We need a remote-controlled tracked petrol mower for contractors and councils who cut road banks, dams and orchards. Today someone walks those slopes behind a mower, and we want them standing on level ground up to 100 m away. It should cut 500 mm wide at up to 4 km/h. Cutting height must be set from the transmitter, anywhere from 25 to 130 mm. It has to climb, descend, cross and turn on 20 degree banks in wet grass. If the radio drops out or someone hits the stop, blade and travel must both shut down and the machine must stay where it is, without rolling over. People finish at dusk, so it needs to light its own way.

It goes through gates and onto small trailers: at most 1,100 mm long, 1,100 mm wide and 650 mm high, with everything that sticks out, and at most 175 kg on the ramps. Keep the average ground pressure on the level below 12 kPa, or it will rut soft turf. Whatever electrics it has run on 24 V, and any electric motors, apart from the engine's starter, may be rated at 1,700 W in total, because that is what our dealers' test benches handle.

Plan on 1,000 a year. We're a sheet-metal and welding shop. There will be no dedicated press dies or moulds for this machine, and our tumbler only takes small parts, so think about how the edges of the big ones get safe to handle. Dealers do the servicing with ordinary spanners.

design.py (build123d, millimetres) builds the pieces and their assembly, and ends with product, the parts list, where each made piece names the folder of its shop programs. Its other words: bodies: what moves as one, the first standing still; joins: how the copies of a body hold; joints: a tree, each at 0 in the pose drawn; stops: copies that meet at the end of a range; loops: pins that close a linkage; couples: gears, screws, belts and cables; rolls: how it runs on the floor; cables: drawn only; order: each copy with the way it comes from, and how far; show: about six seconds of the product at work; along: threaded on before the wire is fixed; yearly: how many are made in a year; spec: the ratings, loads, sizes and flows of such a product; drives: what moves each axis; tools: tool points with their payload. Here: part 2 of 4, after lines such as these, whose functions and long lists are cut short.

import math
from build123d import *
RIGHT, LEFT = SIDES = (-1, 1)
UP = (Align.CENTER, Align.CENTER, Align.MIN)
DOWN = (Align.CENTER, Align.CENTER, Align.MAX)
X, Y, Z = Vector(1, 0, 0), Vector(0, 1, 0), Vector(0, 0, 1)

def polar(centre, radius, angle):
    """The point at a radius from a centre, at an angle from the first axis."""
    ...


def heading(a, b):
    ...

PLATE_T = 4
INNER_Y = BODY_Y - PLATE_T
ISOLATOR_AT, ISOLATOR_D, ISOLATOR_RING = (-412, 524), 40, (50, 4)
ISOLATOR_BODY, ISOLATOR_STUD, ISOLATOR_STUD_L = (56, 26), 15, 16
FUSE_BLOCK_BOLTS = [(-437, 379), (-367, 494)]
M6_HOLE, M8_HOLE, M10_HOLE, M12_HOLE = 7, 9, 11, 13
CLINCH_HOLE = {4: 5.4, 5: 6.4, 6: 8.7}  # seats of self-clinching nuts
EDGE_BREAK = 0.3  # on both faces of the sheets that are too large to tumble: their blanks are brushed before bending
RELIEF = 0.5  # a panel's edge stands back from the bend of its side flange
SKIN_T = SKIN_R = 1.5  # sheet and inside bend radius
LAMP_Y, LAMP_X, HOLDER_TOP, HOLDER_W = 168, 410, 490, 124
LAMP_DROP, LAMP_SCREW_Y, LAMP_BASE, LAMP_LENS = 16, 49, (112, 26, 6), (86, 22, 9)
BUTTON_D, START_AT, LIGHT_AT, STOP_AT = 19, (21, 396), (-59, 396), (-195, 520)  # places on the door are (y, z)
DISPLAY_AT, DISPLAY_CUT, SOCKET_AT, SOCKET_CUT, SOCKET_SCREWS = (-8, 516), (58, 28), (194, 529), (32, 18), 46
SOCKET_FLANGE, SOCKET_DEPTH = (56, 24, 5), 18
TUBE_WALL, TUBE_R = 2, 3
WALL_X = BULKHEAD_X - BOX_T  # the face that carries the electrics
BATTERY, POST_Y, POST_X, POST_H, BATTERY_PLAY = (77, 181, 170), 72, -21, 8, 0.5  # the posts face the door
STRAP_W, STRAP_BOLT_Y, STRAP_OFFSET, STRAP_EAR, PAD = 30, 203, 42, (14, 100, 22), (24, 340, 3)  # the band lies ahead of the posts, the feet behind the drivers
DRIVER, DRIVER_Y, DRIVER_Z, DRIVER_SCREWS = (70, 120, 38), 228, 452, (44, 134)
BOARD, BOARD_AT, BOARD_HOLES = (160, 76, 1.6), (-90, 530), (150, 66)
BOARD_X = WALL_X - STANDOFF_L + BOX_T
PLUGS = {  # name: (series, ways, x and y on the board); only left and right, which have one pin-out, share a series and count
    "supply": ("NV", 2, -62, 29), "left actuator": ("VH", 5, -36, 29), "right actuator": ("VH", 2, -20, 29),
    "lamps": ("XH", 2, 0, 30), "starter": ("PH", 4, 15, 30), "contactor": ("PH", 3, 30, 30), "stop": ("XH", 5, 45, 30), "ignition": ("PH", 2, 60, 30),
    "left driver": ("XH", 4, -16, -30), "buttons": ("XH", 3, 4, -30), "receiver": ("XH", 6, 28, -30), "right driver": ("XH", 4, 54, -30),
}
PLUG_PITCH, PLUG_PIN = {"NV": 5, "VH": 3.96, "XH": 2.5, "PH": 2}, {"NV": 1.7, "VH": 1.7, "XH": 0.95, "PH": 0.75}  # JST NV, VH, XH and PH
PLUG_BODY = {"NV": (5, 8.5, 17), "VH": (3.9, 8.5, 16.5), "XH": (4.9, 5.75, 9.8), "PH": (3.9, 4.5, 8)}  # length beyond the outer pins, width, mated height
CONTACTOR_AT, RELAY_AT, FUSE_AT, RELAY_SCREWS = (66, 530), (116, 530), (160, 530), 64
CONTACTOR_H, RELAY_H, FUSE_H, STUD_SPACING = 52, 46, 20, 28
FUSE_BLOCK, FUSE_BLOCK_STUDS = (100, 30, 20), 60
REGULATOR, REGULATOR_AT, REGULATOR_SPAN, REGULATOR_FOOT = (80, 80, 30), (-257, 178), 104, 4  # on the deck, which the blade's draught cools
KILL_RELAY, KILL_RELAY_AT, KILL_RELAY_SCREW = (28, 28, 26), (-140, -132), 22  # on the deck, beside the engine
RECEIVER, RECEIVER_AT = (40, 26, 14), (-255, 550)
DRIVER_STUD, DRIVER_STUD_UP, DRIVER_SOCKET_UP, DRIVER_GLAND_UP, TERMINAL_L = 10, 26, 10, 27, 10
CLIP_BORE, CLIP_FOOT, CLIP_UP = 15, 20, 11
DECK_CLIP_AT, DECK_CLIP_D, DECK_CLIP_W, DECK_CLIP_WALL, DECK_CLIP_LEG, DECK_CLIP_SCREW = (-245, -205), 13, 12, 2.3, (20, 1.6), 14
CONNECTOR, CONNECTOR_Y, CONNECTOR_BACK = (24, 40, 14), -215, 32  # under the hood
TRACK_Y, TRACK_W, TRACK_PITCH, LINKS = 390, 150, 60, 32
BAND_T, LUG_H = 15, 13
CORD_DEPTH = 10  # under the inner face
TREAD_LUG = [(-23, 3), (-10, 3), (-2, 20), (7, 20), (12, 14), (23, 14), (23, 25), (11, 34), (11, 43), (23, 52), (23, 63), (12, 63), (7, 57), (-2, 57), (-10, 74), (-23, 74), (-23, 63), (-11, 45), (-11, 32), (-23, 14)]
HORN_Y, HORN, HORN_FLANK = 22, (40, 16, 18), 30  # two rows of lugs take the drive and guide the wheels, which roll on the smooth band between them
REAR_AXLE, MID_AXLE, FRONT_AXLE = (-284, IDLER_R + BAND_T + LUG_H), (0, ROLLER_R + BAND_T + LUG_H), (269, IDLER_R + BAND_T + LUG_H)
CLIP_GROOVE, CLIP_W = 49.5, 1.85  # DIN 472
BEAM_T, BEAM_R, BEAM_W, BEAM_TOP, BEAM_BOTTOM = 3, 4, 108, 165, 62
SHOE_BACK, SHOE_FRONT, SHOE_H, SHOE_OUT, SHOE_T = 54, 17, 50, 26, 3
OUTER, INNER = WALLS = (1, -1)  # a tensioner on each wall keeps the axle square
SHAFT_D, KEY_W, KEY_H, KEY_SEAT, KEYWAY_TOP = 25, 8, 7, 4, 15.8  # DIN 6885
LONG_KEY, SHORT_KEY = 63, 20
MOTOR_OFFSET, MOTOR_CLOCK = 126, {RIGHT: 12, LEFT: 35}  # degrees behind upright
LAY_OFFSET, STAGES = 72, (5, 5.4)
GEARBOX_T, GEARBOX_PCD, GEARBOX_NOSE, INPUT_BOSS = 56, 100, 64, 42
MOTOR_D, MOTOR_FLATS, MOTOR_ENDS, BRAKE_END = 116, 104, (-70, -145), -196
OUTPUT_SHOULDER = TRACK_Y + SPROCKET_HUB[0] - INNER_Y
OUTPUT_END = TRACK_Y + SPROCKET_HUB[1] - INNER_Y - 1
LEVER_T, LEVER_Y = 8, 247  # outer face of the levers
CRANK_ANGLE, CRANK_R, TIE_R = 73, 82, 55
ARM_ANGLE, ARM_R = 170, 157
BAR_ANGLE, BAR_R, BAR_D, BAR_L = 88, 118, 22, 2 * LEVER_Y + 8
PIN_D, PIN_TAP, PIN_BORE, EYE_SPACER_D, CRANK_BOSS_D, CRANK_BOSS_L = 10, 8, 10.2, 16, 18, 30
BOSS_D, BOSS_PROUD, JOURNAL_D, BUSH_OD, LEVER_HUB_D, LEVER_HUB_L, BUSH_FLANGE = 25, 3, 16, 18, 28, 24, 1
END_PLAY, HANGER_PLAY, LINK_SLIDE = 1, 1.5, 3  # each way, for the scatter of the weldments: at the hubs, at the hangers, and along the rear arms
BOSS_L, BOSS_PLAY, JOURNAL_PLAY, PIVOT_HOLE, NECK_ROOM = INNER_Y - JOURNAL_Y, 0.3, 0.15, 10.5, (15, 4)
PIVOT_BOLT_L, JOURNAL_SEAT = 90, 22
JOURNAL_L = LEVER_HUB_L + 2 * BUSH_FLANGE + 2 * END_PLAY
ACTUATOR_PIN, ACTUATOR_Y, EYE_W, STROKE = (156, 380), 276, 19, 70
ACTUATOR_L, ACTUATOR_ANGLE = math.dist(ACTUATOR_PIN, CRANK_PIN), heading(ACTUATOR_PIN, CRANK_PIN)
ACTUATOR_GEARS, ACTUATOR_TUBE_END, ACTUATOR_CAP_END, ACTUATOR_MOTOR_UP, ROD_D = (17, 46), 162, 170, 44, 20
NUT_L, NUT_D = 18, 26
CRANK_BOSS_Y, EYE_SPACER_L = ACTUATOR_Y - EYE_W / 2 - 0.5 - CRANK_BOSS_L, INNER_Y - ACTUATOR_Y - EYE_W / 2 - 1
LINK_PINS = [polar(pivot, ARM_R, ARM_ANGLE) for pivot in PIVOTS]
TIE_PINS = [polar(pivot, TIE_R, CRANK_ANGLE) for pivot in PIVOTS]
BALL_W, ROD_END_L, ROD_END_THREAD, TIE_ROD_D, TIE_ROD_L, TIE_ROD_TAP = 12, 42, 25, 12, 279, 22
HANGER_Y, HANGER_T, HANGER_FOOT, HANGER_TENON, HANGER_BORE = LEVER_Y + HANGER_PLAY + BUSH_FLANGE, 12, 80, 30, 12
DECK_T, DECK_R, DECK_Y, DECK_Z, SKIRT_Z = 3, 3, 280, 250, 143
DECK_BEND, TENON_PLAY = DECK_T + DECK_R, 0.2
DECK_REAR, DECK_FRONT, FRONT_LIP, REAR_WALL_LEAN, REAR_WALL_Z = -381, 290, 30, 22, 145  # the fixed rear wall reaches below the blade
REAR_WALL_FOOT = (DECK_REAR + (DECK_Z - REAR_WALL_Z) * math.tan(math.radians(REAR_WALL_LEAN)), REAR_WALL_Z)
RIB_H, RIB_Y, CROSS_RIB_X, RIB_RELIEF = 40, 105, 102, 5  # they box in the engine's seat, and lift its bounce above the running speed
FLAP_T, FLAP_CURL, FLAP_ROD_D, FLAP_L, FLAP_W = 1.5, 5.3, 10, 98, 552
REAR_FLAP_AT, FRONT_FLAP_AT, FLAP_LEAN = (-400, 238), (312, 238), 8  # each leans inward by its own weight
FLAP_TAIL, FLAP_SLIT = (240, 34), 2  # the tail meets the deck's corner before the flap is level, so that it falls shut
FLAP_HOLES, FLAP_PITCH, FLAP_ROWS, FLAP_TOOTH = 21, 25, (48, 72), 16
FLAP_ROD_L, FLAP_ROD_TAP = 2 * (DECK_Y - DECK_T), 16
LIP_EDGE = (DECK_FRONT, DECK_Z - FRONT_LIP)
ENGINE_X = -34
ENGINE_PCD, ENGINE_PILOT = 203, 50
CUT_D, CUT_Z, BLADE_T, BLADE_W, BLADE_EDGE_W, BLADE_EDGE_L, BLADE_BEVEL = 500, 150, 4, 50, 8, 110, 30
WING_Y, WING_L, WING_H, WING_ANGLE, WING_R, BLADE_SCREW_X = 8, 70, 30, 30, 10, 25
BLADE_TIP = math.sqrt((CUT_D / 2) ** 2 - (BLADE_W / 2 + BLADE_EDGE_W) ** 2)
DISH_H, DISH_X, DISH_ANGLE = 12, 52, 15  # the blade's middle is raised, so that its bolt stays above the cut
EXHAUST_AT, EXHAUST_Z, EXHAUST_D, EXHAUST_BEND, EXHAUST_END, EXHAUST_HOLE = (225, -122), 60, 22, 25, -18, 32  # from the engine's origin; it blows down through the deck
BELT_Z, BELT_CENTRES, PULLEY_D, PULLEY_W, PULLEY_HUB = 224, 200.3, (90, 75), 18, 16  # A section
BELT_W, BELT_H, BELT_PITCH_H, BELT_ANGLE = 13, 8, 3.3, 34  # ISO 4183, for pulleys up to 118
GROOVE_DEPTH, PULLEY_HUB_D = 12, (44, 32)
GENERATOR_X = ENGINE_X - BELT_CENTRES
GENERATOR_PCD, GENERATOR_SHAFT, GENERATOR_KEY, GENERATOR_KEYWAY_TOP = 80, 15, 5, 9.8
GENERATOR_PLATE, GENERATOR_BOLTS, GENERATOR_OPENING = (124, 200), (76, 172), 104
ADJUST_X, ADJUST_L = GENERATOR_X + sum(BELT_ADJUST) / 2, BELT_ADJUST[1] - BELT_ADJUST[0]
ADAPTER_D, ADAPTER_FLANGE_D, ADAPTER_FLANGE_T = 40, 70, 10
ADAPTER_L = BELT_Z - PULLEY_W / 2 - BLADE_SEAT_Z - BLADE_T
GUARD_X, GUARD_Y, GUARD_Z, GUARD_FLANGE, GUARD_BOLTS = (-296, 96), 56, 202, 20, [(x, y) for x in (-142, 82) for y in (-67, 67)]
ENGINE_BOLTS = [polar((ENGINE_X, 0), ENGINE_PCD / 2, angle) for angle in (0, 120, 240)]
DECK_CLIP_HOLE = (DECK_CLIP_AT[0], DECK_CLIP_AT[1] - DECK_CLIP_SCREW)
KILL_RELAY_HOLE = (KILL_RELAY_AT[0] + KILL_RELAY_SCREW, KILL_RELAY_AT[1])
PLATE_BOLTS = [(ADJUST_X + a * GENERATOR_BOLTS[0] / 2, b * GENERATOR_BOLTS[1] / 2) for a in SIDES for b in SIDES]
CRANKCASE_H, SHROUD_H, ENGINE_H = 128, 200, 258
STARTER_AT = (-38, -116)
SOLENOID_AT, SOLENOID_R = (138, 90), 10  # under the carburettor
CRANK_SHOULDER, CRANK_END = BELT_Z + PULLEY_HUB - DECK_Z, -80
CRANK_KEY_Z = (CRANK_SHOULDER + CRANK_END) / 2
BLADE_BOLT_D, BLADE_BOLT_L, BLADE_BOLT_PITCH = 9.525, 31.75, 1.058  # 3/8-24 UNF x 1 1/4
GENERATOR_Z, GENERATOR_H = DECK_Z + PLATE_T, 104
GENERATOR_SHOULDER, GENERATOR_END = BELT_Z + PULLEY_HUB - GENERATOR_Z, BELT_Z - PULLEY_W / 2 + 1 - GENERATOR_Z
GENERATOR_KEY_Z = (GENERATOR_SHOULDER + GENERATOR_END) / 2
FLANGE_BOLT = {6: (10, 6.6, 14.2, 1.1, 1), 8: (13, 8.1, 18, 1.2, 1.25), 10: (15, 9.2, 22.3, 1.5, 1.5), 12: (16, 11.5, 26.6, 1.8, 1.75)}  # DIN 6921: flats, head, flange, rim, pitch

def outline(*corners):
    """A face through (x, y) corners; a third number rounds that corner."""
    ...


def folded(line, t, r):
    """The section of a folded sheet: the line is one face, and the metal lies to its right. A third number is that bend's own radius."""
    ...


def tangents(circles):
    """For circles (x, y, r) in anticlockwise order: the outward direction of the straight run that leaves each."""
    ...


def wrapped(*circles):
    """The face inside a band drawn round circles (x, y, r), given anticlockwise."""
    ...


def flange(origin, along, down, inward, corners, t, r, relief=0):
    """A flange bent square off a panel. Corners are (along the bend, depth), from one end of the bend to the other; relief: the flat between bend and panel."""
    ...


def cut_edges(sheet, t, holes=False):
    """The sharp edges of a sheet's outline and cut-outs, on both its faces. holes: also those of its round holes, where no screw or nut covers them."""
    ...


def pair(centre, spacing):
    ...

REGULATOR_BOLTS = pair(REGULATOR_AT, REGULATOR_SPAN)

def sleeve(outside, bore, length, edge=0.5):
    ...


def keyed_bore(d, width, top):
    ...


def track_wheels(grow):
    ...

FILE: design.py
def track_places(shift=0):
    """For each link: its place on the track's inner face, and the outward direction there. Link 0 lies on top of the sprocket."""
    circles, runs = track_wheels(CORD_DEPTH), []
    outs = tangents(circles)
    for k, (circle, following) in enumerate(zip(circles, circles[1:] + circles[:1])):
        turn = (outs[k] - outs[k - 1]) % 360
        runs.append((math.radians(turn) * circle[2], circle, outs[k - 1], turn))
        runs.append((math.dist(polar(circle, circle[2], outs[k]), polar(following, following[2], outs[k])), circle, outs[k], 0))
    total = sum(run[0] for run in runs)
    top = sum(run[0] for run in runs[:4]) + math.radians((90 - outs[1]) % 360) * circles[2][2]
    places = []
    for link in range(LINKS):
        along = (top + (link + shift) * total / LINKS) % total
        for length, circle, out, turn in runs:
            if along <= length:
                break
            along -= length
        out += turn * along / length
        x, z = polar(polar(circle, circle[2] - CORD_DEPTH, out), 0 if turn else along, out + 90)
        places.append(Plane((x, 0, z), x_dir=(-math.sin(math.radians(out)), 0, math.cos(math.radians(out))), z_dir=(math.cos(math.radians(out)), 0, math.sin(math.radians(out)))))
    return places


def make_track():
    with BuildPart() as lug:
        with BuildSketch(Plane.XY.offset(BAND_T - 3)):
            add(outline(*TREAD_LUG))
        extrude(amount=LUG_H + 3, taper=9)
    with BuildPart() as horn:
        length, width, height = HORN
        with BuildSketch(Plane.XZ):
            lean = math.tan(math.radians(HORN_FLANK))
            add(outline(*[(side * (length / 2 + z * lean), z) for side, z in ((-1, 4), (-1, -height), (1, -height), (1, 4))]))
        extrude(amount=width / 2, both=True)
        chamfer(horn.edges().filter_by(Axis.X).group_by(Axis.Z)[0], 3)
    with BuildPart() as track:
        with BuildSketch(Plane.XZ):
            add(wrapped(*track_wheels(BAND_T)))
            add(wrapped(*track_wheels(0)), mode=Mode.SUBTRACT)
        extrude(amount=TRACK_W / 2, both=True)
        with Locations(*track_places(0.25)):
            add(lug.part)
        with Locations(*track_places(0.55)):
            add(lug.part.mirror(Plane.XZ))
        with Locations(*track_places(0.5)), Locations(*pair((0, 0), 2 * HORN_Y)):
            add(horn.part)
        split(bisect_by=Plane.XY, keep=Keep.TOP)  # lugs flatten on the floor
    return track.part


# Gearmotor: z = 0 on the side plate's inner face, the output along +z, the motor at +y
def gear_radii():
    """Pitch radii of motor pinion, lay wheel, lay pinion and output wheel."""
    first, second = (MOTOR_OFFSET - LAY_OFFSET) / (1 + STAGES[0]), LAY_OFFSET / (1 + STAGES[1])
    return first, first * STAGES[0], second, second * STAGES[1]


def stepped(*steps):
    """A solid of revolution from (diameter, from z, to z) steps."""
    with BuildPart() as shaft:
        for d, low, high in steps:
            with Locations((0, 0, low)):
                Cylinder(d / 2, high - low, align=UP)
    return shaft.part


def key_seat(d, width, depth, length, z):
    with BuildPart() as seat:
        with BuildSketch(Plane.YZ.offset(d / 2 - depth)):
            with Locations((0, z)):
                SlotOverall(length, width - 0.03, rotation=90)  # P9, tight on the key
        extrude(amount=2 * depth)
    return seat.part


def make_gearbox_case():
    _, lay, _, wheel = gear_radii()
    with BuildPart() as case:
        with BuildSketch():
            add([wrapped((0, 0, wheel + 6), (0, LAY_OFFSET, lay + 7)), wrapped((0, LAY_OFFSET, lay + 6), (0, MOTOR_OFFSET, 36))])
        extrude(amount=-GEARBOX_T)
        add(stepped((GEARBOX_NOSE, 0, OUTPUT_SHOULDER - 6)))
        with Locations((0, MOTOR_OFFSET)):
            add(stepped((INPUT_BOSS, 0, PLATE_T + 3)))
            add(stepped((MOTOR_FLATS, MOTOR_ENDS[0], -GEARBOX_T)))
            add(stepped((15.1, MOTOR_ENDS[0], 10), (26, -50, -14), (30, PLATE_T + 1, 10)), mode=Mode.SUBTRACT)
        with Locations((0, LAY_OFFSET)):
            add(stepped((12.1, -53.1, -4.9), (2 * lay + 4, -50, -14)), mode=Mode.SUBTRACT)
        add(stepped((20.1, -53.1, -14), (2 * wheel + 4, -50, -14), (30.1, -14, OUTPUT_SHOULDER)), mode=Mode.SUBTRACT)
        with PolarLocations(GEARBOX_PCD / 2, 4, start_angle=45):
            Cylinder(4, 14, align=DOWN, mode=Mode.SUBTRACT)  # M8
    return case.part


def make_gearbox_output_shaft():
    with BuildPart() as shaft:
        add(stepped((20, -53, -34), (2 * gear_radii()[3] - 0.4, -34, -15), (40, -15, -14.1), (30, -15, OUTPUT_SHOULDER), (SHAFT_D - 0.02, OUTPUT_SHOULDER, OUTPUT_END)))  # teeth
        chamfer(shaft.edges().group_by(Axis.Z)[-1], 1)
        add(key_seat(SHAFT_D, KEY_W, KEY_SEAT, LONG_KEY, (OUTPUT_SHOULDER + OUTPUT_END) / 2), mode=Mode.SUBTRACT)
        add(stepped((12, OUTPUT_END - 32, OUTPUT_END)), mode=Mode.SUBTRACT)  # M12
    return shaft.part


def make_gearbox_lay_shaft():
    _, wheel, pinion, _ = gear_radii()
    return stepped((12, -53, -5), (2 * wheel - 0.4, -48, -36), (2 * pinion - 0.4, -36, -15))  # teeth


def make_motor_rotor():
    return stepped((15, BRAKE_END + 8, PLATE_T + 5), (2 * gear_radii()[0] - 0.4, -49.9, -36), (56, MOTOR_ENDS[1] + 10, MOTOR_ENDS[0] - 10), (64, BRAKE_END + 16, BRAKE_END + 22))  # teeth


def make_motor_stator():
    with BuildPart() as stator:
        with BuildSketch(Plane.XY.offset(MOTOR_ENDS[0])):
            Circle(MOTOR_D / 2)
            Rectangle(MOTOR_FLATS, MOTOR_FLATS, mode=Mode.INTERSECT)
            for angle in (28, 39, 51, 62):
                with PolarLocations(MOTOR_D / 2, 4, start_angle=angle):
                    Rectangle(14, 5, mode=Mode.SUBTRACT)  # between the fins
            Circle(28.5, mode=Mode.SUBTRACT)
        extrude(amount=MOTOR_ENDS[1] - MOTOR_ENDS[0])
    return stator.part


def make_motor_brake():
    with BuildPart() as brake:
        add(stepped((MOTOR_FLATS, MOTOR_ENDS[1] - 14, MOTOR_ENDS[1]), (90, BRAKE_END, MOTOR_ENDS[1] - 14)))
        fillet(brake.edges().group_by(Axis.Z)[0], 6)
        add(stepped((15.1, BRAKE_END + 7, MOTOR_ENDS[1]), (66, BRAKE_END + 15.7, BRAKE_END + 22.3)), mode=Mode.SUBTRACT)
    return brake.part


# Deck lift
def lever(with_bar):
    """A bell crank in the raised pose, its pivot at the origin."""
    crank, tie, arm, bar = polar((0, 0), CRANK_R, CRANK_ANGLE), polar((0, 0), TIE_R, CRANK_ANGLE), polar((0, 0), ARM_R, ARM_ANGLE), polar((0, 0), BAR_R, BAR_ANGLE)
    with BuildPart() as plate:
        with BuildSketch():
            add(wrapped((0, 0, 22), (*polar(arm, 0 if with_bar else LINK_SLIDE, ARM_ANGLE), 15)))
            add(wrapped((0, 0, 22), (*crank, 16), (*bar, 18)) if with_bar else wrapped((0, 0, 22), (*tie, 14)))
            Circle(LEVER_HUB_D / 2 + 0.15, mode=Mode.SUBTRACT)
            with Locations(tie):
                Circle(4.15, mode=Mode.SUBTRACT)
            if with_bar:
                with Locations(arm):
                    Circle(HANGER_BORE / 2, mode=Mode.SUBTRACT)
                with Locations(crank):
                    Circle(CRANK_BOSS_D / 2 + 0.15, mode=Mode.SUBTRACT)
                with Locations(bar):
                    Circle(BAR_D / 2 + 0.15, mode=Mode.SUBTRACT)
            else:
                with Locations(arm):  # the front arms place the deck lengthwise, the rear ones only carry it
                    SlotCenterToCenter(2 * LINK_SLIDE, PIN_D + 0.4, rotation=ARM_ANGLE, mode=Mode.SUBTRACT)
        extrude(amount=LEVER_T / 2, both=True)
    return plate.part


def make_front_lever():
    return lever(True)


def make_rear_lever():
    return lever(False)


def make_lever_hub():
    return sleeve(LEVER_HUB_D, BUSH_OD, LEVER_HUB_L)


def make_cross_bar():
    return sleeve(BAR_D, BAR_D - 2 * TUBE_WALL, BAR_L, 0)


def make_tube_plug():
    with BuildPart() as plug:
        add(stepped((BAR_D, 0, 3), (BAR_D - 2 * TUBE_WALL + 0.08, -12, 0)))  # ribs
        fillet(plug.edges().group_by(Axis.Z)[-1], 1.5)
        add(stepped((BAR_D - 2 * TUBE_WALL - 4, -12, 0)), mode=Mode.SUBTRACT)
    return plug.part


def make_crank_boss():
    return sleeve(CRANK_BOSS_D, PIN_BORE, CRANK_BOSS_L)


def make_pivot_sleeve():
    return sleeve(JOURNAL_D - JOURNAL_PLAY, PIVOT_HOLE, JOURNAL_SEAT + JOURNAL_L)


def make_eye_spacer():
    return sleeve(EYE_SPACER_D, PIN_BORE, EYE_SPACER_L)


def make_deck_hanger():
    """A tenon places it in the deck for welding."""
    foot = DECK_Z - LINK_PINS[0][1]
    half = [(HANGER_TENON / 2, foot - DECK_T), (HANGER_TENON / 2, foot), (HANGER_FOOT / 2, foot), (HANGER_FOOT / 2, foot + 6), (15, foot + 22, 25), (13, 15, 11)]
    with BuildPart() as hanger:
        with BuildSketch():
            add(outline(*half, *[(-x, *rest) for x, *rest in half[::-1]]))
            Circle(PIN_TAP / 2, mode=Mode.SUBTRACT)  # M8
        extrude(amount=HANGER_T)
    return hanger.part


def tapped_rod(d, length, size, depth):
    with BuildPart() as rod:
        Cylinder(d / 2, length)
        with Locations(*[Plane((0, 0, side * length / 2), z_dir=Z * side) for side in SIDES]):
            Cylinder(size / 2, depth, align=DOWN, mode=Mode.SUBTRACT)
            Cylinder(round(size - FLANGE_BOLT[size][4] + 0.01, 1) / 2, depth + 3 * FLANGE_BOLT[size][4], align=DOWN, mode=Mode.SUBTRACT)
    return rod.part


def make_tie_rod():
    """Solid bar, as it is pushed when the deck grounds."""
    return tapped_rod(TIE_ROD_D, TIE_ROD_L, 8, TIE_ROD_TAP)


# Actuator: origin on the rear pin, the rod along x, the motor above
def make_actuator_gear_case():
    low, high = ACTUATOR_GEARS
    with BuildPart() as case:
        with BuildSketch(Plane.YZ.offset(low)):
            with Locations((0, ACTUATOR_MOTOR_UP / 2 + 2)):
                RectangleRounded(38, ACTUATOR_MOTOR_UP + 44, 14)
        extrude(amount=high - low)
        with BuildSketch(Plane.XZ):
            add(outline((-11, -11, 10), (low, -11), (low, 11), (-11, 11, 10)))
            Circle(PIN_D / 2 + 0.1, mode=Mode.SUBTRACT)
        extrude(amount=EYE_W / 2, both=True)
    return case.part


def make_actuator_tube():
    with BuildPart() as tube:
        with BuildSketch(Plane.YZ.offset(ACTUATOR_GEARS[1])):
            RectangleRounded(36, 38, 5)
            with GridLocations(36, 8, 2, 3):
                Rectangle(2, 2, mode=Mode.SUBTRACT)  # flutes
            with GridLocations(8, 38, 3, 2):
                Rectangle(2, 2, mode=Mode.SUBTRACT)
        extrude(amount=ACTUATOR_TUBE_END - ACTUATOR_GEARS[1])
        with Locations(Plane.YZ.offset(ACTUATOR_TUBE_END)):
            Cylinder(NUT_D / 2 + 0.1, NUT_L + STROKE, align=DOWN, mode=Mode.SUBTRACT)
    return tube.part


def make_actuator_cap():
    with BuildPart() as cap:
        with BuildSketch(Plane.YZ.offset(ACTUATOR_TUBE_END)):
            RectangleRounded(37, 39, 5)
            Circle(ROD_D / 2 + 0.05, mode=Mode.SUBTRACT)
        extrude(amount=ACTUATOR_CAP_END - ACTUATOR_TUBE_END)
        with BuildSketch(Plane.YZ.offset(ACTUATOR_CAP_END)):
            with GridLocations(26, 28, 2, 2):
                Circle(2.5)  # screw heads
        extrude(amount=1.5)
    return cap.part


def make_actuator_motor():
    with BuildPart() as motor:
        with Locations(Plane((ACTUATOR_GEARS[1], 0, ACTUATOR_MOTOR_UP), z_dir=X)):
            Cylinder(19, 80, align=UP)
            fillet(motor.edges().group_by(Axis.X)[-1], 2)
            Cylinder(7, 84, align=UP)
    return motor.part


def make_actuator_rod():
    with BuildPart() as rod:
        with Locations(Plane.YZ):
            add(stepped((NUT_D, ACTUATOR_TUBE_END - NUT_L, ACTUATOR_TUBE_END), (ROD_D, ACTUATOR_TUBE_END, ACTUATOR_L + 11)))
        chamfer(rod.edges().group_by(Axis.X)[-1], 1.5)
        with Locations(*pair((ACTUATOR_L, 0), EYE_W + 4)):
            Box(26, 4, ROD_D, mode=Mode.SUBTRACT)
        with Locations(Plane((ACTUATOR_L, 0, 0), z_dir=Y)):
            Cylinder(PIN_D / 2 + 0.1, ROD_D, mode=Mode.SUBTRACT)
    return rod.part


# Deck
def make_deck(brushed=True):
    rear, front, depth = REAR_FLAP_AT[0], FRONT_FLAP_AT[0], DECK_Z - SKIRT_Z
    ear = [(31, 8), (20, 8), (10, 1, 3), (-11, 1, 8), (-11, 24, 8), (12, 24, 3)]  # inward from a flap's rod, and depth
    skirt = [*[(rear + x, *rest) for x, *rest in ear], (-384, 52, 10), (-340, depth, 20), (front - 12, depth, 20), *[(front - x, *rest) for x, *rest in ear[::-1]]]
    with BuildPart() as deck:
        with BuildSketch(Plane.XZ):
            add(folded([REAR_WALL_FOOT, (DECK_REAR, DECK_Z), (DECK_FRONT, DECK_Z), LIP_EDGE], DECK_T, DECK_R))
        extrude(amount=DECK_Y - DECK_BEND - RELIEF, both=True)
        for side in SIDES:
            add(flange(Vector(0, side * DECK_Y, DECK_Z), X, -Z, Y * -side, skirt, DECK_T, DECK_R, RELIEF))
        with BuildSketch(Plane.XY.offset(DECK_Z)):
            with Locations((ENGINE_X, 0)):
                Circle(ENGINE_PILOT / 2 + 0.25)
            with Locations(*ENGINE_BOLTS):
                Circle(M8_HOLE / 2)
            with Locations((ENGINE_X + EXHAUST_AT[0], EXHAUST_AT[1])):
                Circle(EXHAUST_HOLE / 2)
            with Locations((ADJUST_X, 0)):
                SlotCenterToCenter(ADJUST_L, GENERATOR_OPENING)
            with Locations(*PLATE_BOLTS, *GUARD_BOLTS, *REGULATOR_BOLTS):
                Circle(CLINCH_HOLE[6] / 2)
            with Locations(DECK_CLIP_HOLE, KILL_RELAY_HOLE):
                Circle(CLINCH_HOLE[5] / 2)
            with Locations(*[(pin[0], side * (HANGER_Y + HANGER_T / 2)) for pin in LINK_PINS for side in SIDES]):
                Rectangle(HANGER_TENON + 2 * TENON_PLAY, HANGER_T + 4 * TENON_PLAY)
        extrude(amount=-DECK_T, mode=Mode.SUBTRACT)
        with BuildSketch(Plane.XZ):
            with Locations(FRONT_FLAP_AT, REAR_FLAP_AT):
                Circle(M6_HOLE / 2)
        extrude(amount=DECK_Y, both=True, mode=Mode.SUBTRACT)
        if brushed:
            chamfer(cut_edges(deck.part, DECK_T), EDGE_BREAK)
    return deck.part


def make_deck_rib(brushed=True):
    """Beside the engine's rear bolts and the generator, from the rear wall to the cross rib; y = 0 under the deck's top."""
    lean, front = math.radians(REAR_WALL_LEAN), CROSS_RIB_X - DECK_T / 2

    def wall(depth):
        return DECK_REAR + DECK_T / math.cos(lean) + (DECK_T + depth) * math.tan(lean)

    with BuildPart() as rib:
        with BuildSketch():
            add(outline((wall(0) + 1.5 * RIB_RELIEF, 0), (wall(RIB_RELIEF), -RIB_RELIEF), (wall(RIB_H), -RIB_H), (front, -RIB_H), (front, 0)))
        extrude(amount=DECK_T / 2, both=True)
        if brushed:
            chamfer(cut_edges(rib.part, DECK_T), EDGE_BREAK)
    return rib.part


def make_deck_cross_rib(brushed=True):
    """From skirt to skirt ahead of the engine's flange; y = 0 under the deck's top."""
    half = [(DECK_Y - DECK_T, -RIB_H), (DECK_Y - DECK_T, -RIB_RELIEF), (DECK_Y - DECK_T - RIB_RELIEF, 0)]
    with BuildPart() as rib:
        with BuildSketch():
            add(outline(*half, *[(-x, y) for x, y in half[::-1]]))
        extrude(amount=DECK_T / 2, both=True)
        if brushed:
            chamfer(cut_edges(rib.part, DECK_T), EDGE_BREAK)
    return rib.part


def flap(toothed, brushed):
    """It hangs along -z from two curls round the y axis, on the -x side of its rod; between them the sheet runs on as the tail."""
    tail_w, tail_h = FLAP_TAIL
    with BuildPart() as leaf:
        with BuildSketch(Plane.XZ):
            Circle(FLAP_CURL + FLAP_T)
            Circle(FLAP_CURL, mode=Mode.SUBTRACT)
            Rectangle(FLAP_L, FLAP_L, align=Align.MAX, mode=Mode.SUBTRACT)
        extrude(amount=FLAP_W / 2, both=True)
        Box(FLAP_L, tail_w + 2 * FLAP_SLIT, FLAP_L, mode=Mode.SUBTRACT)
        with BuildSketch(Plane.YZ.offset(-FLAP_CURL)):
            Rectangle(FLAP_W, FLAP_L, align=(Align.CENTER, Align.MAX))
            add(outline((-tail_w / 2, 0), (tail_w / 2, 0), (tail_w / 2, tail_h, 4), (-tail_w / 2, tail_h, 4)))
            with GridLocations(tail_w + FLAP_SLIT, 0, 2, 1):
                SlotCenterToCenter(2 * FLAP_SLIT, FLAP_SLIT, rotation=90, mode=Mode.SUBTRACT)  # bend reliefs
            for row in FLAP_ROWS:
                with Locations((0, -row)), GridLocations(FLAP_PITCH, 0, FLAP_HOLES, 1):
                    Circle(3, mode=Mode.SUBTRACT)
            if toothed:
                with Locations((0, -FLAP_L)), GridLocations(FLAP_PITCH, 0, FLAP_HOLES + 1, 1):
                    add(outline((-9, 0), (9, 0), (0, FLAP_TOOTH, 1)), mode=Mode.SUBTRACT)
        extrude(amount=-FLAP_T)
        if brushed:
            chamfer(cut_edges(leaf.part, FLAP_T, holes=True), EDGE_BREAK)
    return leaf.part


def make_front_flap(brushed=True):
    return flap(True, brushed)


def make_rear_flap(brushed=True):
    return flap(False, brushed)


def make_flap_rod():
    return tapped_rod(FLAP_ROD_D, FLAP_ROD_L, 6, FLAP_ROD_TAP)


def make_belt_guard(brushed=True):
    top, bend = DECK_Z - DECK_T, SKIN_T + SKIN_R
    rear, front = GUARD_X
    with BuildPart() as guard:
        with BuildSketch(Plane.YZ.offset(rear + bend + RELIEF)):
            add(folded([(-GUARD_Y - GUARD_FLANGE, top), (-GUARD_Y, top), (-GUARD_Y, GUARD_Z + SKIN_T), (GUARD_Y, GUARD_Z + SKIN_T), (GUARD_Y, top), (GUARD_Y + GUARD_FLANGE, top)], SKIN_T, SKIN_R))
        extrude(amount=front - rear - 2 * (bend + RELIEF))
        for x, inward in ((rear, X), (front, -X)):
            add(flange(Vector(x, 0, GUARD_Z), Y, Z, inward, [(4 - GUARD_Y, top - GUARD_Z - 2, 2), (GUARD_Y - 4, top - GUARD_Z - 2, 2)], SKIN_T, SKIN_R, RELIEF))
        with Locations((ENGINE_X, 0, GUARD_Z)):
            Cylinder(ADAPTER_D / 2 + 3, SKIN_T, align=UP, mode=Mode.SUBTRACT)
        with Locations(*[(x, y, top) for x, y in GUARD_BOLTS]):
            Cylinder(M6_HOLE / 2 + 0.5, SKIN_T, align=DOWN, mode=Mode.SUBTRACT)
        if brushed:
            chamfer(cut_edges(guard.part, SKIN_T), EDGE_BREAK)
    return guard.part


def make_generator_plate():
    with BuildPart() as plate:
        with BuildSketch():
            RectangleRounded(*GENERATOR_PLATE, 8)
            Circle(15, mode=Mode.SUBTRACT)
            with PolarLocations(GENERATOR_PCD / 2, 4, start_angle=45):
                Circle(M6_HOLE / 2, mode=Mode.SUBTRACT)
            with GridLocations(*GENERATOR_BOLTS, 2, 2):
                SlotCenterToCenter(ADJUST_L, M6_HOLE, mode=Mode.SUBTRACT)  # to tension the belt
        extrude(amount=PLATE_T)
    return plate.part


def groove_half(below_top):
    return BELT_W / 2 - below_top * math.tan(math.radians(BELT_ANGLE / 2))


def pulley(pitch_d, hub_d, bore):
    """z = 0 is the belt's middle. The groove is ISO 4183 section A."""
    rim, half = pitch_d / 2 + BELT_PITCH_H, PULLEY_W / 2
    with BuildPart() as wheel:
        with BuildSketch(Plane.XZ):
            add(outline((0, -half), (rim - 0.5, -half), (rim, 0.5 - half), (rim, -groove_half(0)), (rim - GROOVE_DEPTH, -groove_half(GROOVE_DEPTH)), (rim - GROOVE_DEPTH, groove_half(GROOVE_DEPTH)),
                        (rim, groove_half(0)), (rim, half), (hub_d / 2, half), (hub_d / 2, PULLEY_HUB), (0, PULLEY_HUB)))
        revolve(axis=Axis.Z)
        extrude(bore, amount=PULLEY_HUB, both=True, mode=Mode.SUBTRACT)
    return wheel.part


def make_engine_pulley():
    return pulley(PULLEY_D[0], PULLEY_HUB_D[0], keyed_bore(SHAFT_D, KEY_W, KEYWAY_TOP))


def make_generator_pulley():
    return pulley(PULLEY_D[1], PULLEY_HUB_D[1], keyed_bore(GENERATOR_SHAFT, GENERATOR_KEY, GENERATOR_KEYWAY_TOP))


def make_belt():
    def band(below_top):
        return wrapped((0, 0, PULLEY_D[0] / 2 + BELT_PITCH_H - below_top), (-BELT_CENTRES, 0, PULLEY_D[1] / 2 + BELT_PITCH_H - below_top))

    path = band(0).outer_wire()
    start = path.edges().filter_by(GeomType.LINE).sort_by(Axis.Y)[-1]
    way = start % 0.5
    outward = Vector(-way.Y, way.X) * math.copysign(1, way.X)
    with BuildPart() as belt:
        with BuildSketch(Plane(start @ 0, x_dir=outward, z_dir=outward.cross(Z))):
            add(outline((0, -groove_half(0)), (0, groove_half(0)), (-BELT_H, groove_half(BELT_H)), (-BELT_H, -groove_half(BELT_H))))
        sweep(path=path)
    return belt.part


def make_blade_adapter():
    with BuildPart() as adapter:
        Cylinder(ADAPTER_FLANGE_D / 2, ADAPTER_FLANGE_T, align=UP)
        Cylinder(ADAPTER_D / 2, ADAPTER_L, align=UP)
        chamfer(adapter.edges().group_by(Axis.Z)[-1], 0.5)
        extrude(keyed_bore(SHAFT_D, KEY_W, KEYWAY_TOP), amount=ADAPTER_L, mode=Mode.SUBTRACT)
        with Locations(*pair((0, 0), 2 * BLADE_SCREW_X)):
            Cylinder(3, ADAPTER_FLANGE_T, align=UP, mode=Mode.SUBTRACT)  # M6, for bolts that shear before the crankshaft bends
    return adapter.part


def make_blade():
    """It turns clockwise seen from above: at +x the edge leads toward -y and the wing trails."""
    half, edge, wing_root = BLADE_W / 2, BLADE_W / 2 + BLADE_EDGE_W, BLADE_TIP - WING_L
    dish_end = DISH_X + DISH_H / math.tan(math.radians(DISH_ANGLE))
    arm_root = dish_end + WING_R
    dish = [(arm_root, 0), (dish_end, 0), (DISH_X, DISH_H)]
    arm = [(arm_root, -half), (BLADE_TIP - BLADE_EDGE_L - 8, -half), (BLADE_TIP - BLADE_EDGE_L, -edge), (BLADE_TIP, -edge), (BLADE_TIP, WING_Y), (wing_root, WING_Y), (wing_root - 14, WING_Y - 4, 25),
           (wing_root - 52, half, 20), (arm_root, half)]
    with BuildPart() as blade:
        with BuildSketch(Plane.XZ):
            add(folded([*dish, *[(-x, z) for x, z in dish[::-1]]], BLADE_T, WING_R))
        extrude(amount=half, both=True)
        with BuildSketch():
            with PolarLocations(0, 2):
                add(outline(*arm))
        extrude(amount=BLADE_T)
        with BuildSketch(Plane.XY.offset(DISH_H)):
            Circle(4.9)
            with Locations(*[(side * BLADE_SCREW_X, 0) for side in SIDES]):
                Circle(M6_HOLE / 2)
        extrude(amount=BLADE_T, mode=Mode.SUBTRACT)
        for side in SIDES:
            corner = (WING_Y + (WING_R + BLADE_T) * math.tan(math.radians(WING_ANGLE / 2)), 0)
            across = Plane((side * wing_root, 0, 0), x_dir=Y * side, z_dir=X * side)
            with BuildSketch(across):
                add(folded([polar(corner, WING_H, WING_ANGLE), corner, (WING_Y - 2, 0)], BLADE_T, WING_R))
            extrude(amount=WING_L)
            with BuildSketch(across.offset(-BLADE_EDGE_L)):
                add(outline((-edge, 0), (BLADE_T / math.tan(math.radians(BLADE_BEVEL)) - edge, BLADE_T), (-edge, BLADE_T)))
            extrude(amount=BLADE_EDGE_L + WING_L, mode=Mode.SUBTRACT)  # the ground edge
    return blade.part


# Engine: origin under its flange, the cylinder forward
def make_engine_crankcase():
    with BuildPart() as case:
        add(stepped((ENGINE_PILOT, -6, 0), (ENGINE_PCD + 23, 0, 16), (176, 16, CRANKCASE_H)))
        with Locations((122, 0, 82)):
            Box(126, 84, 84)  # cylinder and head
            with Locations((16, 0, -2)), GridLocations(10, 0, 9, 1):
                Box(3, 112, 96)  # fins
        with BuildSketch(Plane.YZ.offset(185)):
            with Locations((0, 82)):
                RectangleRounded(80, 72, 16)
        extrude(amount=27, taper=10)  # valve cover
        add(stepped((30.1, -6, CRANKCASE_H), (120, 30, 100)), mode=Mode.SUBTRACT)
        with PolarLocations(ENGINE_PCD / 2, 3):
            Cylinder(4, 16, align=UP, mode=Mode.SUBTRACT)  # M8
    return case.part

def make_engine_crankshaft():
    with BuildPart() as shaft:
        add(stepped((SHAFT_D - 0.02, CRANK_END, CRANK_SHOULDER), (30, CRANK_SHOULDER, CRANKCASE_H + 8), (90, 30.1, 48), (90, 82, 99.9), (165, CRANKCASE_H + 8, CRANKCASE_H + 36)))  # webs and flywheel
        chamfer(shaft.edges().group_by(Axis.Z)[0], 1)
        add(key_seat(SHAFT_D, KEY_W, KEY_SEAT, LONG_KEY, CRANK_KEY_Z), mode=Mode.SUBTRACT)
        add(stepped((BLADE_BOLT_D, CRANK_END, CRANK_END + 30)), mode=Mode.SUBTRACT)
    return shaft.part


def make_engine_shroud():
    with BuildPart() as shroud:
        with BuildSketch(Plane.XY.offset(CRANKCASE_H)):
            add(wrapped((0, 0, 126), (175, -45, 30), (175, 45, 30)))
        extrude(amount=SHROUD_H - CRANKCASE_H)
        fillet(shroud.edges().group_by(Axis.Z)[-1], 18)
        with BuildSketch(Plane.XY.offset(SHROUD_H)):
            with Locations((150, 0)):
                RectangleRounded(50, 84, 12)
        extrude(amount=-4, mode=Mode.SUBTRACT)
        add(stepped((172, CRANKCASE_H, SHROUD_H)), mode=Mode.SUBTRACT)
    return shroud.part


def make_engine_recoil_starter():
    with BuildPart() as starter:
        with BuildSketch(Plane.XZ):
            add(outline((0, ENGINE_H), (36, ENGINE_H), (37, ENGINE_H - 2), (89, ENGINE_H - 2, 7), (102, SHROUD_H + 5), (107, SHROUD_H + 5), (107, SHROUD_H), (99, SHROUD_H), (86, ENGINE_H - 6), (0, ENGINE_H - 6)))
        revolve(axis=Axis.Z)
        for third in (0, 120, 240):
            with Locations((0, 0, ENGINE_H - 4)), PolarLocations(61, 9, start_angle=third + 12, angular_range=108):
                Box(34, 5, 8, mode=Mode.SUBTRACT)  # grille
            for level in (14, 27, 40):
                with Locations((0, 0, SHROUD_H + level)), PolarLocations(95, 6, start_angle=third + 18, angular_range=102):
                    Box(24, 20, 8, mode=Mode.SUBTRACT)
        with Locations(Plane((20, 88, SHROUD_H + 30), z_dir=Y)):
            Cylinder(9, 40, align=UP)  # rope guide
        with BuildSketch(Plane.XY.offset(SHROUD_H + 30)):
            with Locations((20, 134)):
                SlotOverall(80, 20)
        extrude(amount=9.5, both=True)  # grip
    return starter.part


def pod(centre, size, low, high, radius):
    with BuildPart() as box:
        with BuildSketch(Plane.XY.offset(low)):
            with Locations(centre):
                RectangleRounded(*size, radius)
        extrude(amount=high - low)
        fillet(box.edges().filter_by(Plane.XY), radius / 2)
    return box.part


def make_engine_fuel_tank():
    with BuildPart() as tank:
        add(pod((-48, 168), (136, 76), 85, 196, 24))
        with Locations((0, 126, 150)):
            Box(20, 16, 30, align=(Align.CENTER, Align.MIN, Align.CENTER))  # bracket
        with Locations((-70, 168, 196)):
            Cylinder(27, 24, align=UP)  # cap
            with PolarLocations(27, 10):
                Cylinder(2.5, 24, align=UP)
    return tank.part


def make_engine_air_cleaner():
    with BuildPart() as cleaner:
        add(pod((135, 160), (140, 74), 100, 192, 22))
        with Locations(Plane((138, 56, 88), z_dir=Y)):
            Cylinder(22, 100, align=UP)  # carburettor and intake
        with Locations((*SOLENOID_AT, 88)):
            Cylinder(SOLENOID_R, 46, align=DOWN)  # fuel shut-off solenoid
    return cleaner.part


def make_engine_silencer():
    with BuildPart() as silencer:
        add(pod((135, -122), (120, 76), 30, 120, 16))
        with Locations(Plane((138, -56, 80), z_dir=-Y)):
            Cylinder(16, 34, align=UP)
        x, y = EXHAUST_AT
        with BuildLine(Plane.XZ.offset(-y)) as pipe:
            FilletPolyline((x - 35, EXHAUST_Z), (x, EXHAUST_Z), (x, EXHAUST_END), radius=EXHAUST_BEND)
        with BuildSketch(Plane((x - 35, y, EXHAUST_Z), z_dir=X)):
            Circle(EXHAUST_D / 2)
            Circle(EXHAUST_D / 2 - 1.5, mode=Mode.SUBTRACT)
        sweep(path=pipe.line)  # tail pipe
        with Locations((135, -160, 75)), GridLocations(14, 0, 6, 1):
            Box(6, 4, 50, mode=Mode.SUBTRACT)  # louvres of its guard
    return silencer.part


def make_engine_starter_motor():
    with BuildPart() as motor:
        with Locations(STARTER_AT):
            add(stepped((60, 26, CRANKCASE_H - 14), (66, CRANKCASE_H - 14, CRANKCASE_H)))
        with Locations(Plane((STARTER_AT[0], STARTER_AT[1] - 28, 70), z_dir=-Y)):
            Cylinder(4, 14, align=UP)  # terminal stud
    return motor.part


def make_generator_stator():
    with BuildPart() as stator:
        add(stepped((110, 0, GENERATOR_H), (29.6, -3, 0)))
        fillet(stator.edges().group_by(Axis.Z)[-1], 8)
        with Locations((0, 0, 20)), PolarLocations(55, 24):
            Box(10, 6, 68, align=UP, mode=Mode.SUBTRACT)  # between the fins
        add(stepped((20.1, -3, 96), (61, 24, 84)), mode=Mode.SUBTRACT)
        with PolarLocations(GENERATOR_PCD / 2, 4, start_angle=45):
            Cylinder(3, 16, align=UP, mode=Mode.SUBTRACT)  # M6
    return stator.part


def make_generator_rotor():
    with BuildPart() as rotor:
        add(stepped((GENERATOR_SHAFT - 0.02, GENERATOR_END, GENERATOR_SHOULDER), (20, GENERATOR_SHOULDER, 95), (60, 24.1, 83.9)))
        chamfer(rotor.edges().group_by(Axis.Z)[0], 0.5)
        add(key_seat(GENERATOR_SHAFT, GENERATOR_KEY, 3, SHORT_KEY, GENERATOR_KEY_Z), mode=Mode.SUBTRACT)
        add(stepped((6, GENERATOR_END, GENERATOR_END + 18)), mode=Mode.SUBTRACT)  # M6
    return rotor.part


# Electrics: units for a panel have z = 0 on it
def make_control_board():
    with BuildPart() as board:
        with BuildSketch():
            Rectangle(*BOARD[:2])
            with GridLocations(*BOARD_HOLES, 2, 2):
                Circle(1.6, mode=Mode.SUBTRACT)
            for series, ways, x, y in PLUGS.values():
                with Locations((x, y)), GridLocations(PLUG_PITCH[series], 0, ways, 1):
                    Circle(PLUG_PIN[series] / 2, mode=Mode.SUBTRACT)
        extrude(amount=BOARD[2])
    return board.part


def make_plug(series, ways):
    """A keyed header with its plug."""
    ends, width, height = PLUG_BODY[series]
    length = (ways - 1) * PLUG_PITCH[series] + ends
    with BuildPart() as plug:
        Box(length, width, height - 3, align=UP)
        Box(length - 1.6, width - 1.6, height, align=UP)
        with Locations((0, width / 2, 2)):
            Box(3, 1, height - 5, align=UP)  # key and latch
    return plug.part


def make_battery():
    with BuildPart() as battery:
        with BuildSketch():
            RectangleRounded(*BATTERY[:2], 4)
        extrude(amount=BATTERY[2])
        fillet(battery.edges().filter_by(Plane.XY), 2.5)
        with Locations(*[(POST_X, side * POST_Y, BATTERY[2]) for side in SIDES]):
            Cylinder(7, POST_H, align=UP)
    return battery.part


def make_battery_pad():
    """As squeezed under the strap."""
    with BuildPart() as pad:
        Box(*PAD, align=UP)
    return pad.part


def make_motor_driver():
    with BuildPart() as driver:
        with BuildSketch():
            RectangleRounded(DRIVER[0], DRIVER_SCREWS[1] + 14, 4)
            with GridLocations(*DRIVER_SCREWS, 2, 2):
                Circle(3, mode=Mode.SUBTRACT)
        extrude(amount=3)
        Box(*DRIVER, align=UP)
        with Locations((0, 0, DRIVER[2])), GridLocations(8, 0, 8, 1):
            Box(5, DRIVER[1], 8, align=DOWN, mode=Mode.SUBTRACT)  # between the fins
        with BuildSketch(Plane.XZ.offset(-DRIVER[1] / 2)):
            with Locations(*[(side * DRIVER_STUD, DRIVER_STUD_UP) for side in SIDES]):
                Circle(3)  # supply studs
            with Locations((0, DRIVER_SOCKET_UP)):
                Rectangle(14, 7)  # signal socket
        extrude(amount=-TERMINAL_L)
        with BuildSketch(Plane.XZ.offset(DRIVER[1] / 2)):
            with Locations((0, DRIVER_GLAND_UP)):
                Circle(8)  # motor plug
        extrude(amount=TERMINAL_L)
    return driver.part


def stud_relay(d, height, stud=6):
    """A sealed body on a two-hole foot, with two studs on top."""
    with BuildPart() as relay:
        with BuildSketch():
            SlotCenterToCenter(RELAY_SCREWS, 18, rotation=90)
            with Locations(*pair((0, 0), RELAY_SCREWS)):
                Circle(3, mode=Mode.SUBTRACT)
        extrude(amount=3)
        with BuildSketch():
            Circle(d / 2)
            SlotCenterToCenter(STUD_SPACING, 2 * stud + 2, rotation=90)
        extrude(amount=height)
        with Locations(*pair((0, 0), STUD_SPACING)):
            Cylinder(stud / 2, height + 14, align=UP)
        with BuildSketch(Plane.XY.offset(height)):
            with Locations(*pair((0, 0), STUD_SPACING)):
                RegularPolygon(0.75 * stud + 0.5, 6, major_radius=False)
        extrude(amount=stud)
    return relay.part


def make_main_contactor():
    return stud_relay(44, CONTACTOR_H, 8)


def make_starter_relay():
    return stud_relay(40, RELAY_H)


def make_fuse_holder():
    return stud_relay(34, FUSE_H, 8)


def make_branch_fuse():
    return stud_relay(22, FUSE_H, 4)


def make_receiver():
    with BuildPart() as receiver:
        Box(*RECEIVER, align=UP)
        fillet(receiver.edges().filter_by(Axis.Z), 3)
    return receiver.part


def make_cable_clip():
    """The bundle runs along x."""
    with BuildPart() as clip:
        Box(CLIP_FOOT, CLIP_FOOT, 3, align=UP)
        with BuildSketch(Plane.YZ):
            with Locations((0, CLIP_UP)):
                Circle(CLIP_BORE / 2 + 1.5)
                Circle(CLIP_BORE / 2, mode=Mode.SUBTRACT)
        extrude(amount=4, both=True)
    return clip.part


def make_deck_clip():
    """A rubber-lined P-clip; the bundle runs along x."""
    outer = DECK_CLIP_D / 2 + DECK_CLIP_WALL
    with BuildPart() as clip:
        with BuildSketch(Plane.YZ):
            Rectangle(*DECK_CLIP_LEG, align=(Align.MAX, Align.MIN))
            with Locations((0, outer)):
                Circle(outer)
                Circle(DECK_CLIP_D / 2, mode=Mode.SUBTRACT)
        extrude(amount=DECK_CLIP_W / 2, both=True)
        with Locations((0, -DECK_CLIP_SCREW)):
            Cylinder(2.65, DECK_CLIP_LEG[1], align=UP, mode=Mode.SUBTRACT)
    return clip.part


def make_lamp_connector():
    with BuildPart() as connector:
        Box(*CONNECTOR, align=UP)
        fillet(connector.edges().filter_by(Axis.Y).group_by(Axis.Z)[-1], 5)
    return connector.part


def make_regulator():
    with BuildPart() as regulator:
        with BuildSketch():
            SlotCenterToCenter(REGULATOR_SPAN, 18, rotation=90)
            with Locations(*pair((0, 0), REGULATOR_SPAN)):
                Circle(M6_HOLE / 2, mode=Mode.SUBTRACT)
        extrude(amount=REGULATOR_FOOT)
        with BuildSketch():
            RectangleRounded(*REGULATOR[:2], 5)
        extrude(amount=REGULATOR[2])
        with Locations((0, 0, REGULATOR[2])), GridLocations(0, 8, 1, 9):
            Box(REGULATOR[0], 5, 12, align=DOWN, mode=Mode.SUBTRACT)  # between the fins
    return regulator.part


def make_generator_fuse():
    """A covered fuse block along x, with a tapped insert and a stud at each end."""
    span = math.dist(*FUSE_BLOCK_BOLTS)
    with BuildPart() as block:
        with BuildSketch():
            SlotCenterToCenter(span, 18)
            with GridLocations(span, 0, 2, 1):
                Circle(3, mode=Mode.SUBTRACT)  # M6
        extrude(amount=9)
        with BuildSketch():
            RectangleRounded(*FUSE_BLOCK[:2], 5)
        extrude(amount=FUSE_BLOCK[2])
        with GridLocations(FUSE_BLOCK_STUDS, 0, 2, 1):
            Cylinder(3, FUSE_BLOCK[2] + TERMINAL_L, align=UP)
    return block.part


def make_ignition_relay():
    with BuildPart() as relay:
        with BuildSketch():
            with Locations((KILL_RELAY_SCREW / 2, 0)):
                SlotCenterToCenter(KILL_RELAY_SCREW, 14)
            with Locations((KILL_RELAY_SCREW, 0)):
                Circle(2.65, mode=Mode.SUBTRACT)
        extrude(amount=DECK_CLIP_LEG[1])
        with BuildSketch():
            RectangleRounded(*KILL_RELAY[:2], 2)
        extrude(amount=KILL_RELAY[2])
    return relay.part


def make_isolator_body():
    """z = 0 on the plate's outer face; the neck goes through from inside."""
    (d, depth), ring = ISOLATOR_BODY, ISOLATOR_RING[1]
    with BuildPart() as body:
        add(stepped((d, -PLATE_T - depth, -PLATE_T), (ISOLATOR_D, -PLATE_T, ring + 1)))
        with Locations((0, 0, ring + 1)):
            Cone(19, 15, 15 - ring, align=UP)
        add(stepped((10.2, 8, 16), (15.2, 3.9, 8)), mode=Mode.SUBTRACT)  # the key's bayonet
        with Locations((0, 0, -PLATE_T - depth)):
            Box(3, d - 10, ISOLATOR_STUD_L + 2, align=DOWN)  # barrier
            with GridLocations(2 * ISOLATOR_STUD, 0, 2, 1):
                Cylinder(4, ISOLATOR_STUD_L, align=DOWN)  # M8 studs
    return body.part


def make_isolator_nut():
    with BuildPart() as ring:
        add(sleeve(ISOLATOR_RING[0], ISOLATOR_D, ISOLATOR_RING[1], 0.8))
        with Locations((0, 0, ISOLATOR_RING[1])), PolarLocations(ISOLATOR_RING[0] / 2, 2, start_angle=90):
            Box(5, 4, 2, align=DOWN, mode=Mode.SUBTRACT)  # for a hook spanner
    return ring.part


def make_isolator_key():
    with BuildPart() as key:
        add(stepped((15, 4, 8), (10, 8, 16), (22, 16, 21)))
        with BuildSketch(Plane.XY.offset(21)):
            SlotOverall(24, 7)
        extrude(amount=7)
    return key.part


def panel_nut(d, flats, thickness):
    with BuildPart() as nut:
        with BuildSketch():
            RegularPolygon(flats / 2, 6, major_radius=False)
            Circle(d / 2, mode=Mode.SUBTRACT)
        extrude(amount=thickness)
    return nut.part


def make_push_button():
    with BuildPart() as button:
        add(stepped((22, 0, 2), (BUTTON_D, -16, 0), (BUTTON_D - 2, -30, -16)))
        chamfer(button.edges().group_by(Axis.Z)[-1], 1)
        add(stepped((14.5, 2, 2.6)))
        with Locations((0, 0, -30)), GridLocations(4.75, 0, 3, 1):
            Box(0.6, 2.8, 7, align=DOWN)  # tabs
    return button.part


def make_stop_body():
    with BuildPart() as body:
        add(stepped((26, 0, 2), (BUTTON_D, -16, 0), (BUTTON_D - 2, -30, -16)))
        chamfer(body.edges().group_by(Axis.Z)[-1], 1)
        add(stepped((12.2, -5, 2)), mode=Mode.SUBTRACT)
        with Locations((0, 0, -30)), GridLocations(4.75, 0, 2, 1):
            Box(0.6, 2.8, 7, align=DOWN)  # tabs
    return body.part


def make_stop_head():
    with BuildPart() as head:
        add(stepped((12, -2, 5), (26, 5, 10)))
        fillet(head.edges().group_by(Axis.Z)[-1], 4)
    return head.part


def make_charging_socket():
    """z = 0 on the door's outer face. Its contacts are sleeves, sunk in a keyed block."""
    with BuildPart() as socket:
        with BuildSketch(Plane.XY.offset(-SKIN_T)):
            RectangleRounded(*SOCKET_FLANGE[:2], 5)
            with GridLocations(SOCKET_SCREWS, 0, 2, 1):
                Circle(1.5, mode=Mode.SUBTRACT)  # M3
        extrude(amount=-SOCKET_FLANGE[2])
        with BuildSketch():
            RectangleRounded(*SOCKET_CUT, 3)
        extrude(amount=-SOCKET_DEPTH)
        with BuildSketch():
            RectangleRounded(SOCKET_CUT[0] - 4, SOCKET_CUT[1] - 4, 1.5)
            add(outline((-11, -4.5), (11, -4.5), (11, 1.5), (8, 4.5), (-8, 4.5), (-11, 1.5)), mode=Mode.SUBTRACT)
            with GridLocations(12, 0, 2, 1):
                Circle(1.5)
        extrude(amount=-12, mode=Mode.SUBTRACT)
    return socket.part


def make_battery_display():
    with BuildPart() as display:
        with BuildSketch():
            RectangleRounded(DISPLAY_CUT[0] + 6, DISPLAY_CUT[1] + 7, 2)
        extrude(amount=2.5)
        Box(*DISPLAY_CUT, 16, align=DOWN)
        with Locations((0, 2, 2.5)):
            Box(44, 18, 0.6, align=DOWN, mode=Mode.SUBTRACT)
        for side in SIDES:
            with BuildSketch(Plane.XZ):
                add(outline(*[(side * (DISPLAY_CUT[0] / 2 + out), z) for out, z in ((0, -SKIN_T), (0.8, -SKIN_T), (0, -9))]))  # snap barbs
            extrude(amount=5, both=True)
    return display.part


def make_aerial():
    with BuildPart() as aerial:
        add(stepped((13, 0, 12), (6, -12, 0)))
        with Locations((0, 0, 12)):
            Cone(5, 2.5, 26, align=UP)
    return aerial.part


def make_lamp_base():
    with BuildPart() as base:
        with BuildSketch():
            SlotOverall(*LAMP_BASE[:2])
            with GridLocations(2 * LAMP_SCREW_Y, 0, 2, 1):
                Circle(2.25, mode=Mode.SUBTRACT)
        extrude(amount=LAMP_BASE[2])
    return base.part


def make_lamp_lens():
    with BuildPart() as lens:
        with BuildSketch(Plane.XY.offset(LAMP_BASE[2])):
            RectangleRounded(*LAMP_LENS[:2], 8)
        extrude(amount=LAMP_LENS[2])
        fillet(lens.edges().group_by(Axis.Z)[-1], 4)
        with Locations((0, 0, LAMP_BASE[2] + LAMP_LENS[2] - 1)), GridLocations(12.5, 0, 6, 1):
            Cone(5, 3.5, 2.5, align=UP)  # one boss over each LED
    return lens.part


# Standard parts
def hexagon(flats, height, z=0):
    with BuildPart() as prism:
        with BuildSketch(Plane.XY.offset(z)):
            RegularPolygon(flats / 2, 6, major_radius=False)
        extrude(amount=height)
    return prism.part


def make_flange_bolt(d, length):
    flats, head, rim_d, rim, pitch = FLANGE_BOLT[round(d)]
    with BuildPart() as bolt:
        with BuildSketch(Plane.XZ):
            add(outline((0, -length), (d / 2 - 0.7 * pitch, -length), (d / 2, pitch - length), (d / 2, 0), (rim_d / 2, 0), (rim_d / 2, rim), (flats / 2 - 0.5, rim + 0.25 * (rim_d - flats)), (0, rim + 0.25 * (rim_d - flats))))
        revolve(axis=Axis.Z)
        add(hexagon(flats, head - rim, rim))
    return bolt.part


def make_round_screw(d, length, head_d, head, socket):
    with BuildPart() as screw:
        add(stepped((d, -length, 0), (head_d, 0, head)))
        fillet(screw.edges().group_by(Axis.Z)[-1], 0.6 * head)
        add(hexagon(socket, head, head / 2), mode=Mode.SUBTRACT)
    return screw.part


def make_shoulder_screw(length):
    """ISO 7379, 10 mm with M8; the shoulder ends at z = 0."""
    with BuildPart() as screw:
        add(stepped((PIN_TAP, -13, -2.8), (6.25, -2.8, 0), (PIN_D - 0.02, 0, length), (16, length, length + 7)))
        chamfer(screw.edges().group_by(Axis.Z)[-1], 0.6)
        add(hexagon(5, 4.2, length + 2.8), mode=Mode.SUBTRACT)
    return screw.part


def make_carriage_bolt():
    with BuildPart() as bolt:
        with BuildSketch(Plane.XZ):
            with BuildLine():
                Polyline((0, 5), (0, -PIVOT_BOLT_L), (5, -PIVOT_BOLT_L), (5, 26 - PIVOT_BOLT_L), (4.5, 26 - PIVOT_BOLT_L), (4.5, 0), (12, 0))
                RadiusArc((12, 0), (0, 5), -16.9)
            make_face()
        revolve(axis=Axis.Z)
        Box(10, 10, 6, align=DOWN)
    return bolt.part


def make_nut(d, flats, height, collar=0):
    with BuildPart() as nut:
        add(hexagon(flats, height))
        if collar:
            with Locations((0, 0, height)):
                Cone(0.47 * flats, 0.4 * flats, collar, align=UP)  # holds the nylon ring
        Cylinder(d / 2, height + collar, align=UP, mode=Mode.SUBTRACT)
    return nut.part


def make_clinch_nut(d, body_d, height):
    with BuildPart() as nut:
        add(stepped((CLINCH_HOLE[d], -0.9, 0), (body_d, 0, height)))
        add(stepped((d, -0.9, height)), mode=Mode.SUBTRACT)
    return nut.part


def make_bush(bore, outside, length, flange_d):
    """The flange stands on z = 0, the body goes down; it comes oversize for a reamed seat."""
    with BuildPart() as bush:
        add(stepped((outside + 0.05, BUSH_FLANGE - length, 0), (flange_d, 0, BUSH_FLANGE)))
        add(stepped((bore + 0.04, -length, BUSH_FLANGE)), mode=Mode.SUBTRACT)
    return bush.part


def make_key(width, height, length):
    with BuildPart() as key:
        with BuildSketch():
            SlotOverall(length, width)
        extrude(amount=height)
        chamfer(key.edges().filter_by(Plane.XY), 0.3)
    return key.part


def make_circlip():
    with BuildPart() as clip:
        with BuildSketch():
            Circle(CLIP_GROOVE / 2)
            with Locations((0, -0.9)):
                Circle(CLIP_GROOVE / 2 - 3.5, mode=Mode.SUBTRACT)
            Rectangle(7.3, CLIP_GROOVE, align=(Align.CENTER, Align.MAX), mode=Mode.SUBTRACT)
            with Locations(*[(side * 6.2, -20.2) for side in SIDES]):
                Circle(2.5)
                Circle(1.25, mode=Mode.SUBTRACT)
        extrude(amount=1.75)
    return clip.part


def make_grommet(hole, bore, panel):
    with BuildPart() as grommet:
        add(stepped((hole + 3 * panel, 0, panel), (hole, -panel, 0), (hole + 1.5 * panel, -2 * panel, -panel)))
        add(stepped((bore, -2 * panel, panel)), mode=Mode.SUBTRACT)
    return grommet.part


def make_rod_end():
    """The ball's bore along y, the stud along -z."""
    with BuildPart() as end:
        Cylinder(12, 9, rotation=(90, 0, 0))
        add(stepped((8, -ROD_END_L, -10)))  # M8
        Sphere(7.97, mode=Mode.SUBTRACT)
    return end.part


def make_rod_end_ball():
    with BuildPart() as ball:
        Sphere(7.94)
        Box(16, BALL_W, 16, mode=Mode.INTERSECT)
        Cylinder(4, BALL_W, rotation=(90, 0, 0), mode=Mode.SUBTRACT)
    return ball.part


# Placing
def at(origin, way=Z, x=None):
    """A place with the piece's z along way."""
    return Plane(origin, x_dir=x if x is not None else (Y if abs(Vector(way).X) > 0.9 else X), z_dir=way).location


def out(point, y, side, x=X):
    """At (x, z), y from the middle on that side, with the piece's z pointing outward."""
    return at((point[0], side * y, point[1]), Y * side, x)


def inward(point, y, side):
    return at((point[0], side * y, point[1]), Y * -side)


def upright(point, y):
    """For a plate sketched in (x, z); its thickness runs toward -y."""
    return at((point[0], y, point[1]), -Y)


def on_wall(point, x=WALL_X):
    """At (y, z), facing the rear."""
    return at((x, *point), -X, -Y)


def on_gearbox(side, point, y=INNER_Y):
    along = Vector(-math.sin(math.radians(MOTOR_CLOCK[side])), 0, math.cos(math.radians(MOTOR_CLOCK[side])))
    return out(point, y, side, along.cross(Y * side))


def on_actuator(side):
    return Pos(ACTUATOR_PIN[0], side * ACTUATOR_Y, ACTUATOR_PIN[1]) * Rot(0, -ACTUATOR_ANGLE, 0)


def on_tensioner(side, wall, x, stand_off=0, z=0):
    """At x along the front axle's slot, off that wall of the beam."""
    return Vector(x, side * (TRACK_Y + wall * (BEAM_W / 2 + stand_off)), FRONT_AXLE[1] + z)


def on_lamp(side, y=0, x=0):
    return at((LAMP_X + x, side * LAMP_Y + y, HOLDER_TOP - LAMP_DROP), X)


AXLES = [(axle, side) for side in SIDES for axle in (REAR_AXLE, MID_AXLE, FRONT_AXLE)]
LEVERS = [(k, side) for k in (0, 1) for side in SIDES]  # front right, front left, rear right, rear left
ENGINE = Pos(ENGINE_X, 0, DECK_Z)
GENERATOR = Pos(GENERATOR_X, 0, GENERATOR_Z)
BOARD_PLACE = on_wall(BOARD_AT, BOARD_X)
FUSE_BLOCK_PLACE = inward([sum(ends) / 2 for ends in zip(*FUSE_BLOCK_BOLTS)], INNER_Y, LEFT) * Rot(0, 0, heading(*FUSE_BLOCK_BOLTS))
TENSIONERS = [(side, wall) for side in SIDES for wall in WALLS]
SHOE_X = FRONT_AXLE[0] - SHOE_BACK
TIE_X = (TIE_PINS[0][0] + TIE_PINS[1][0]) / 2
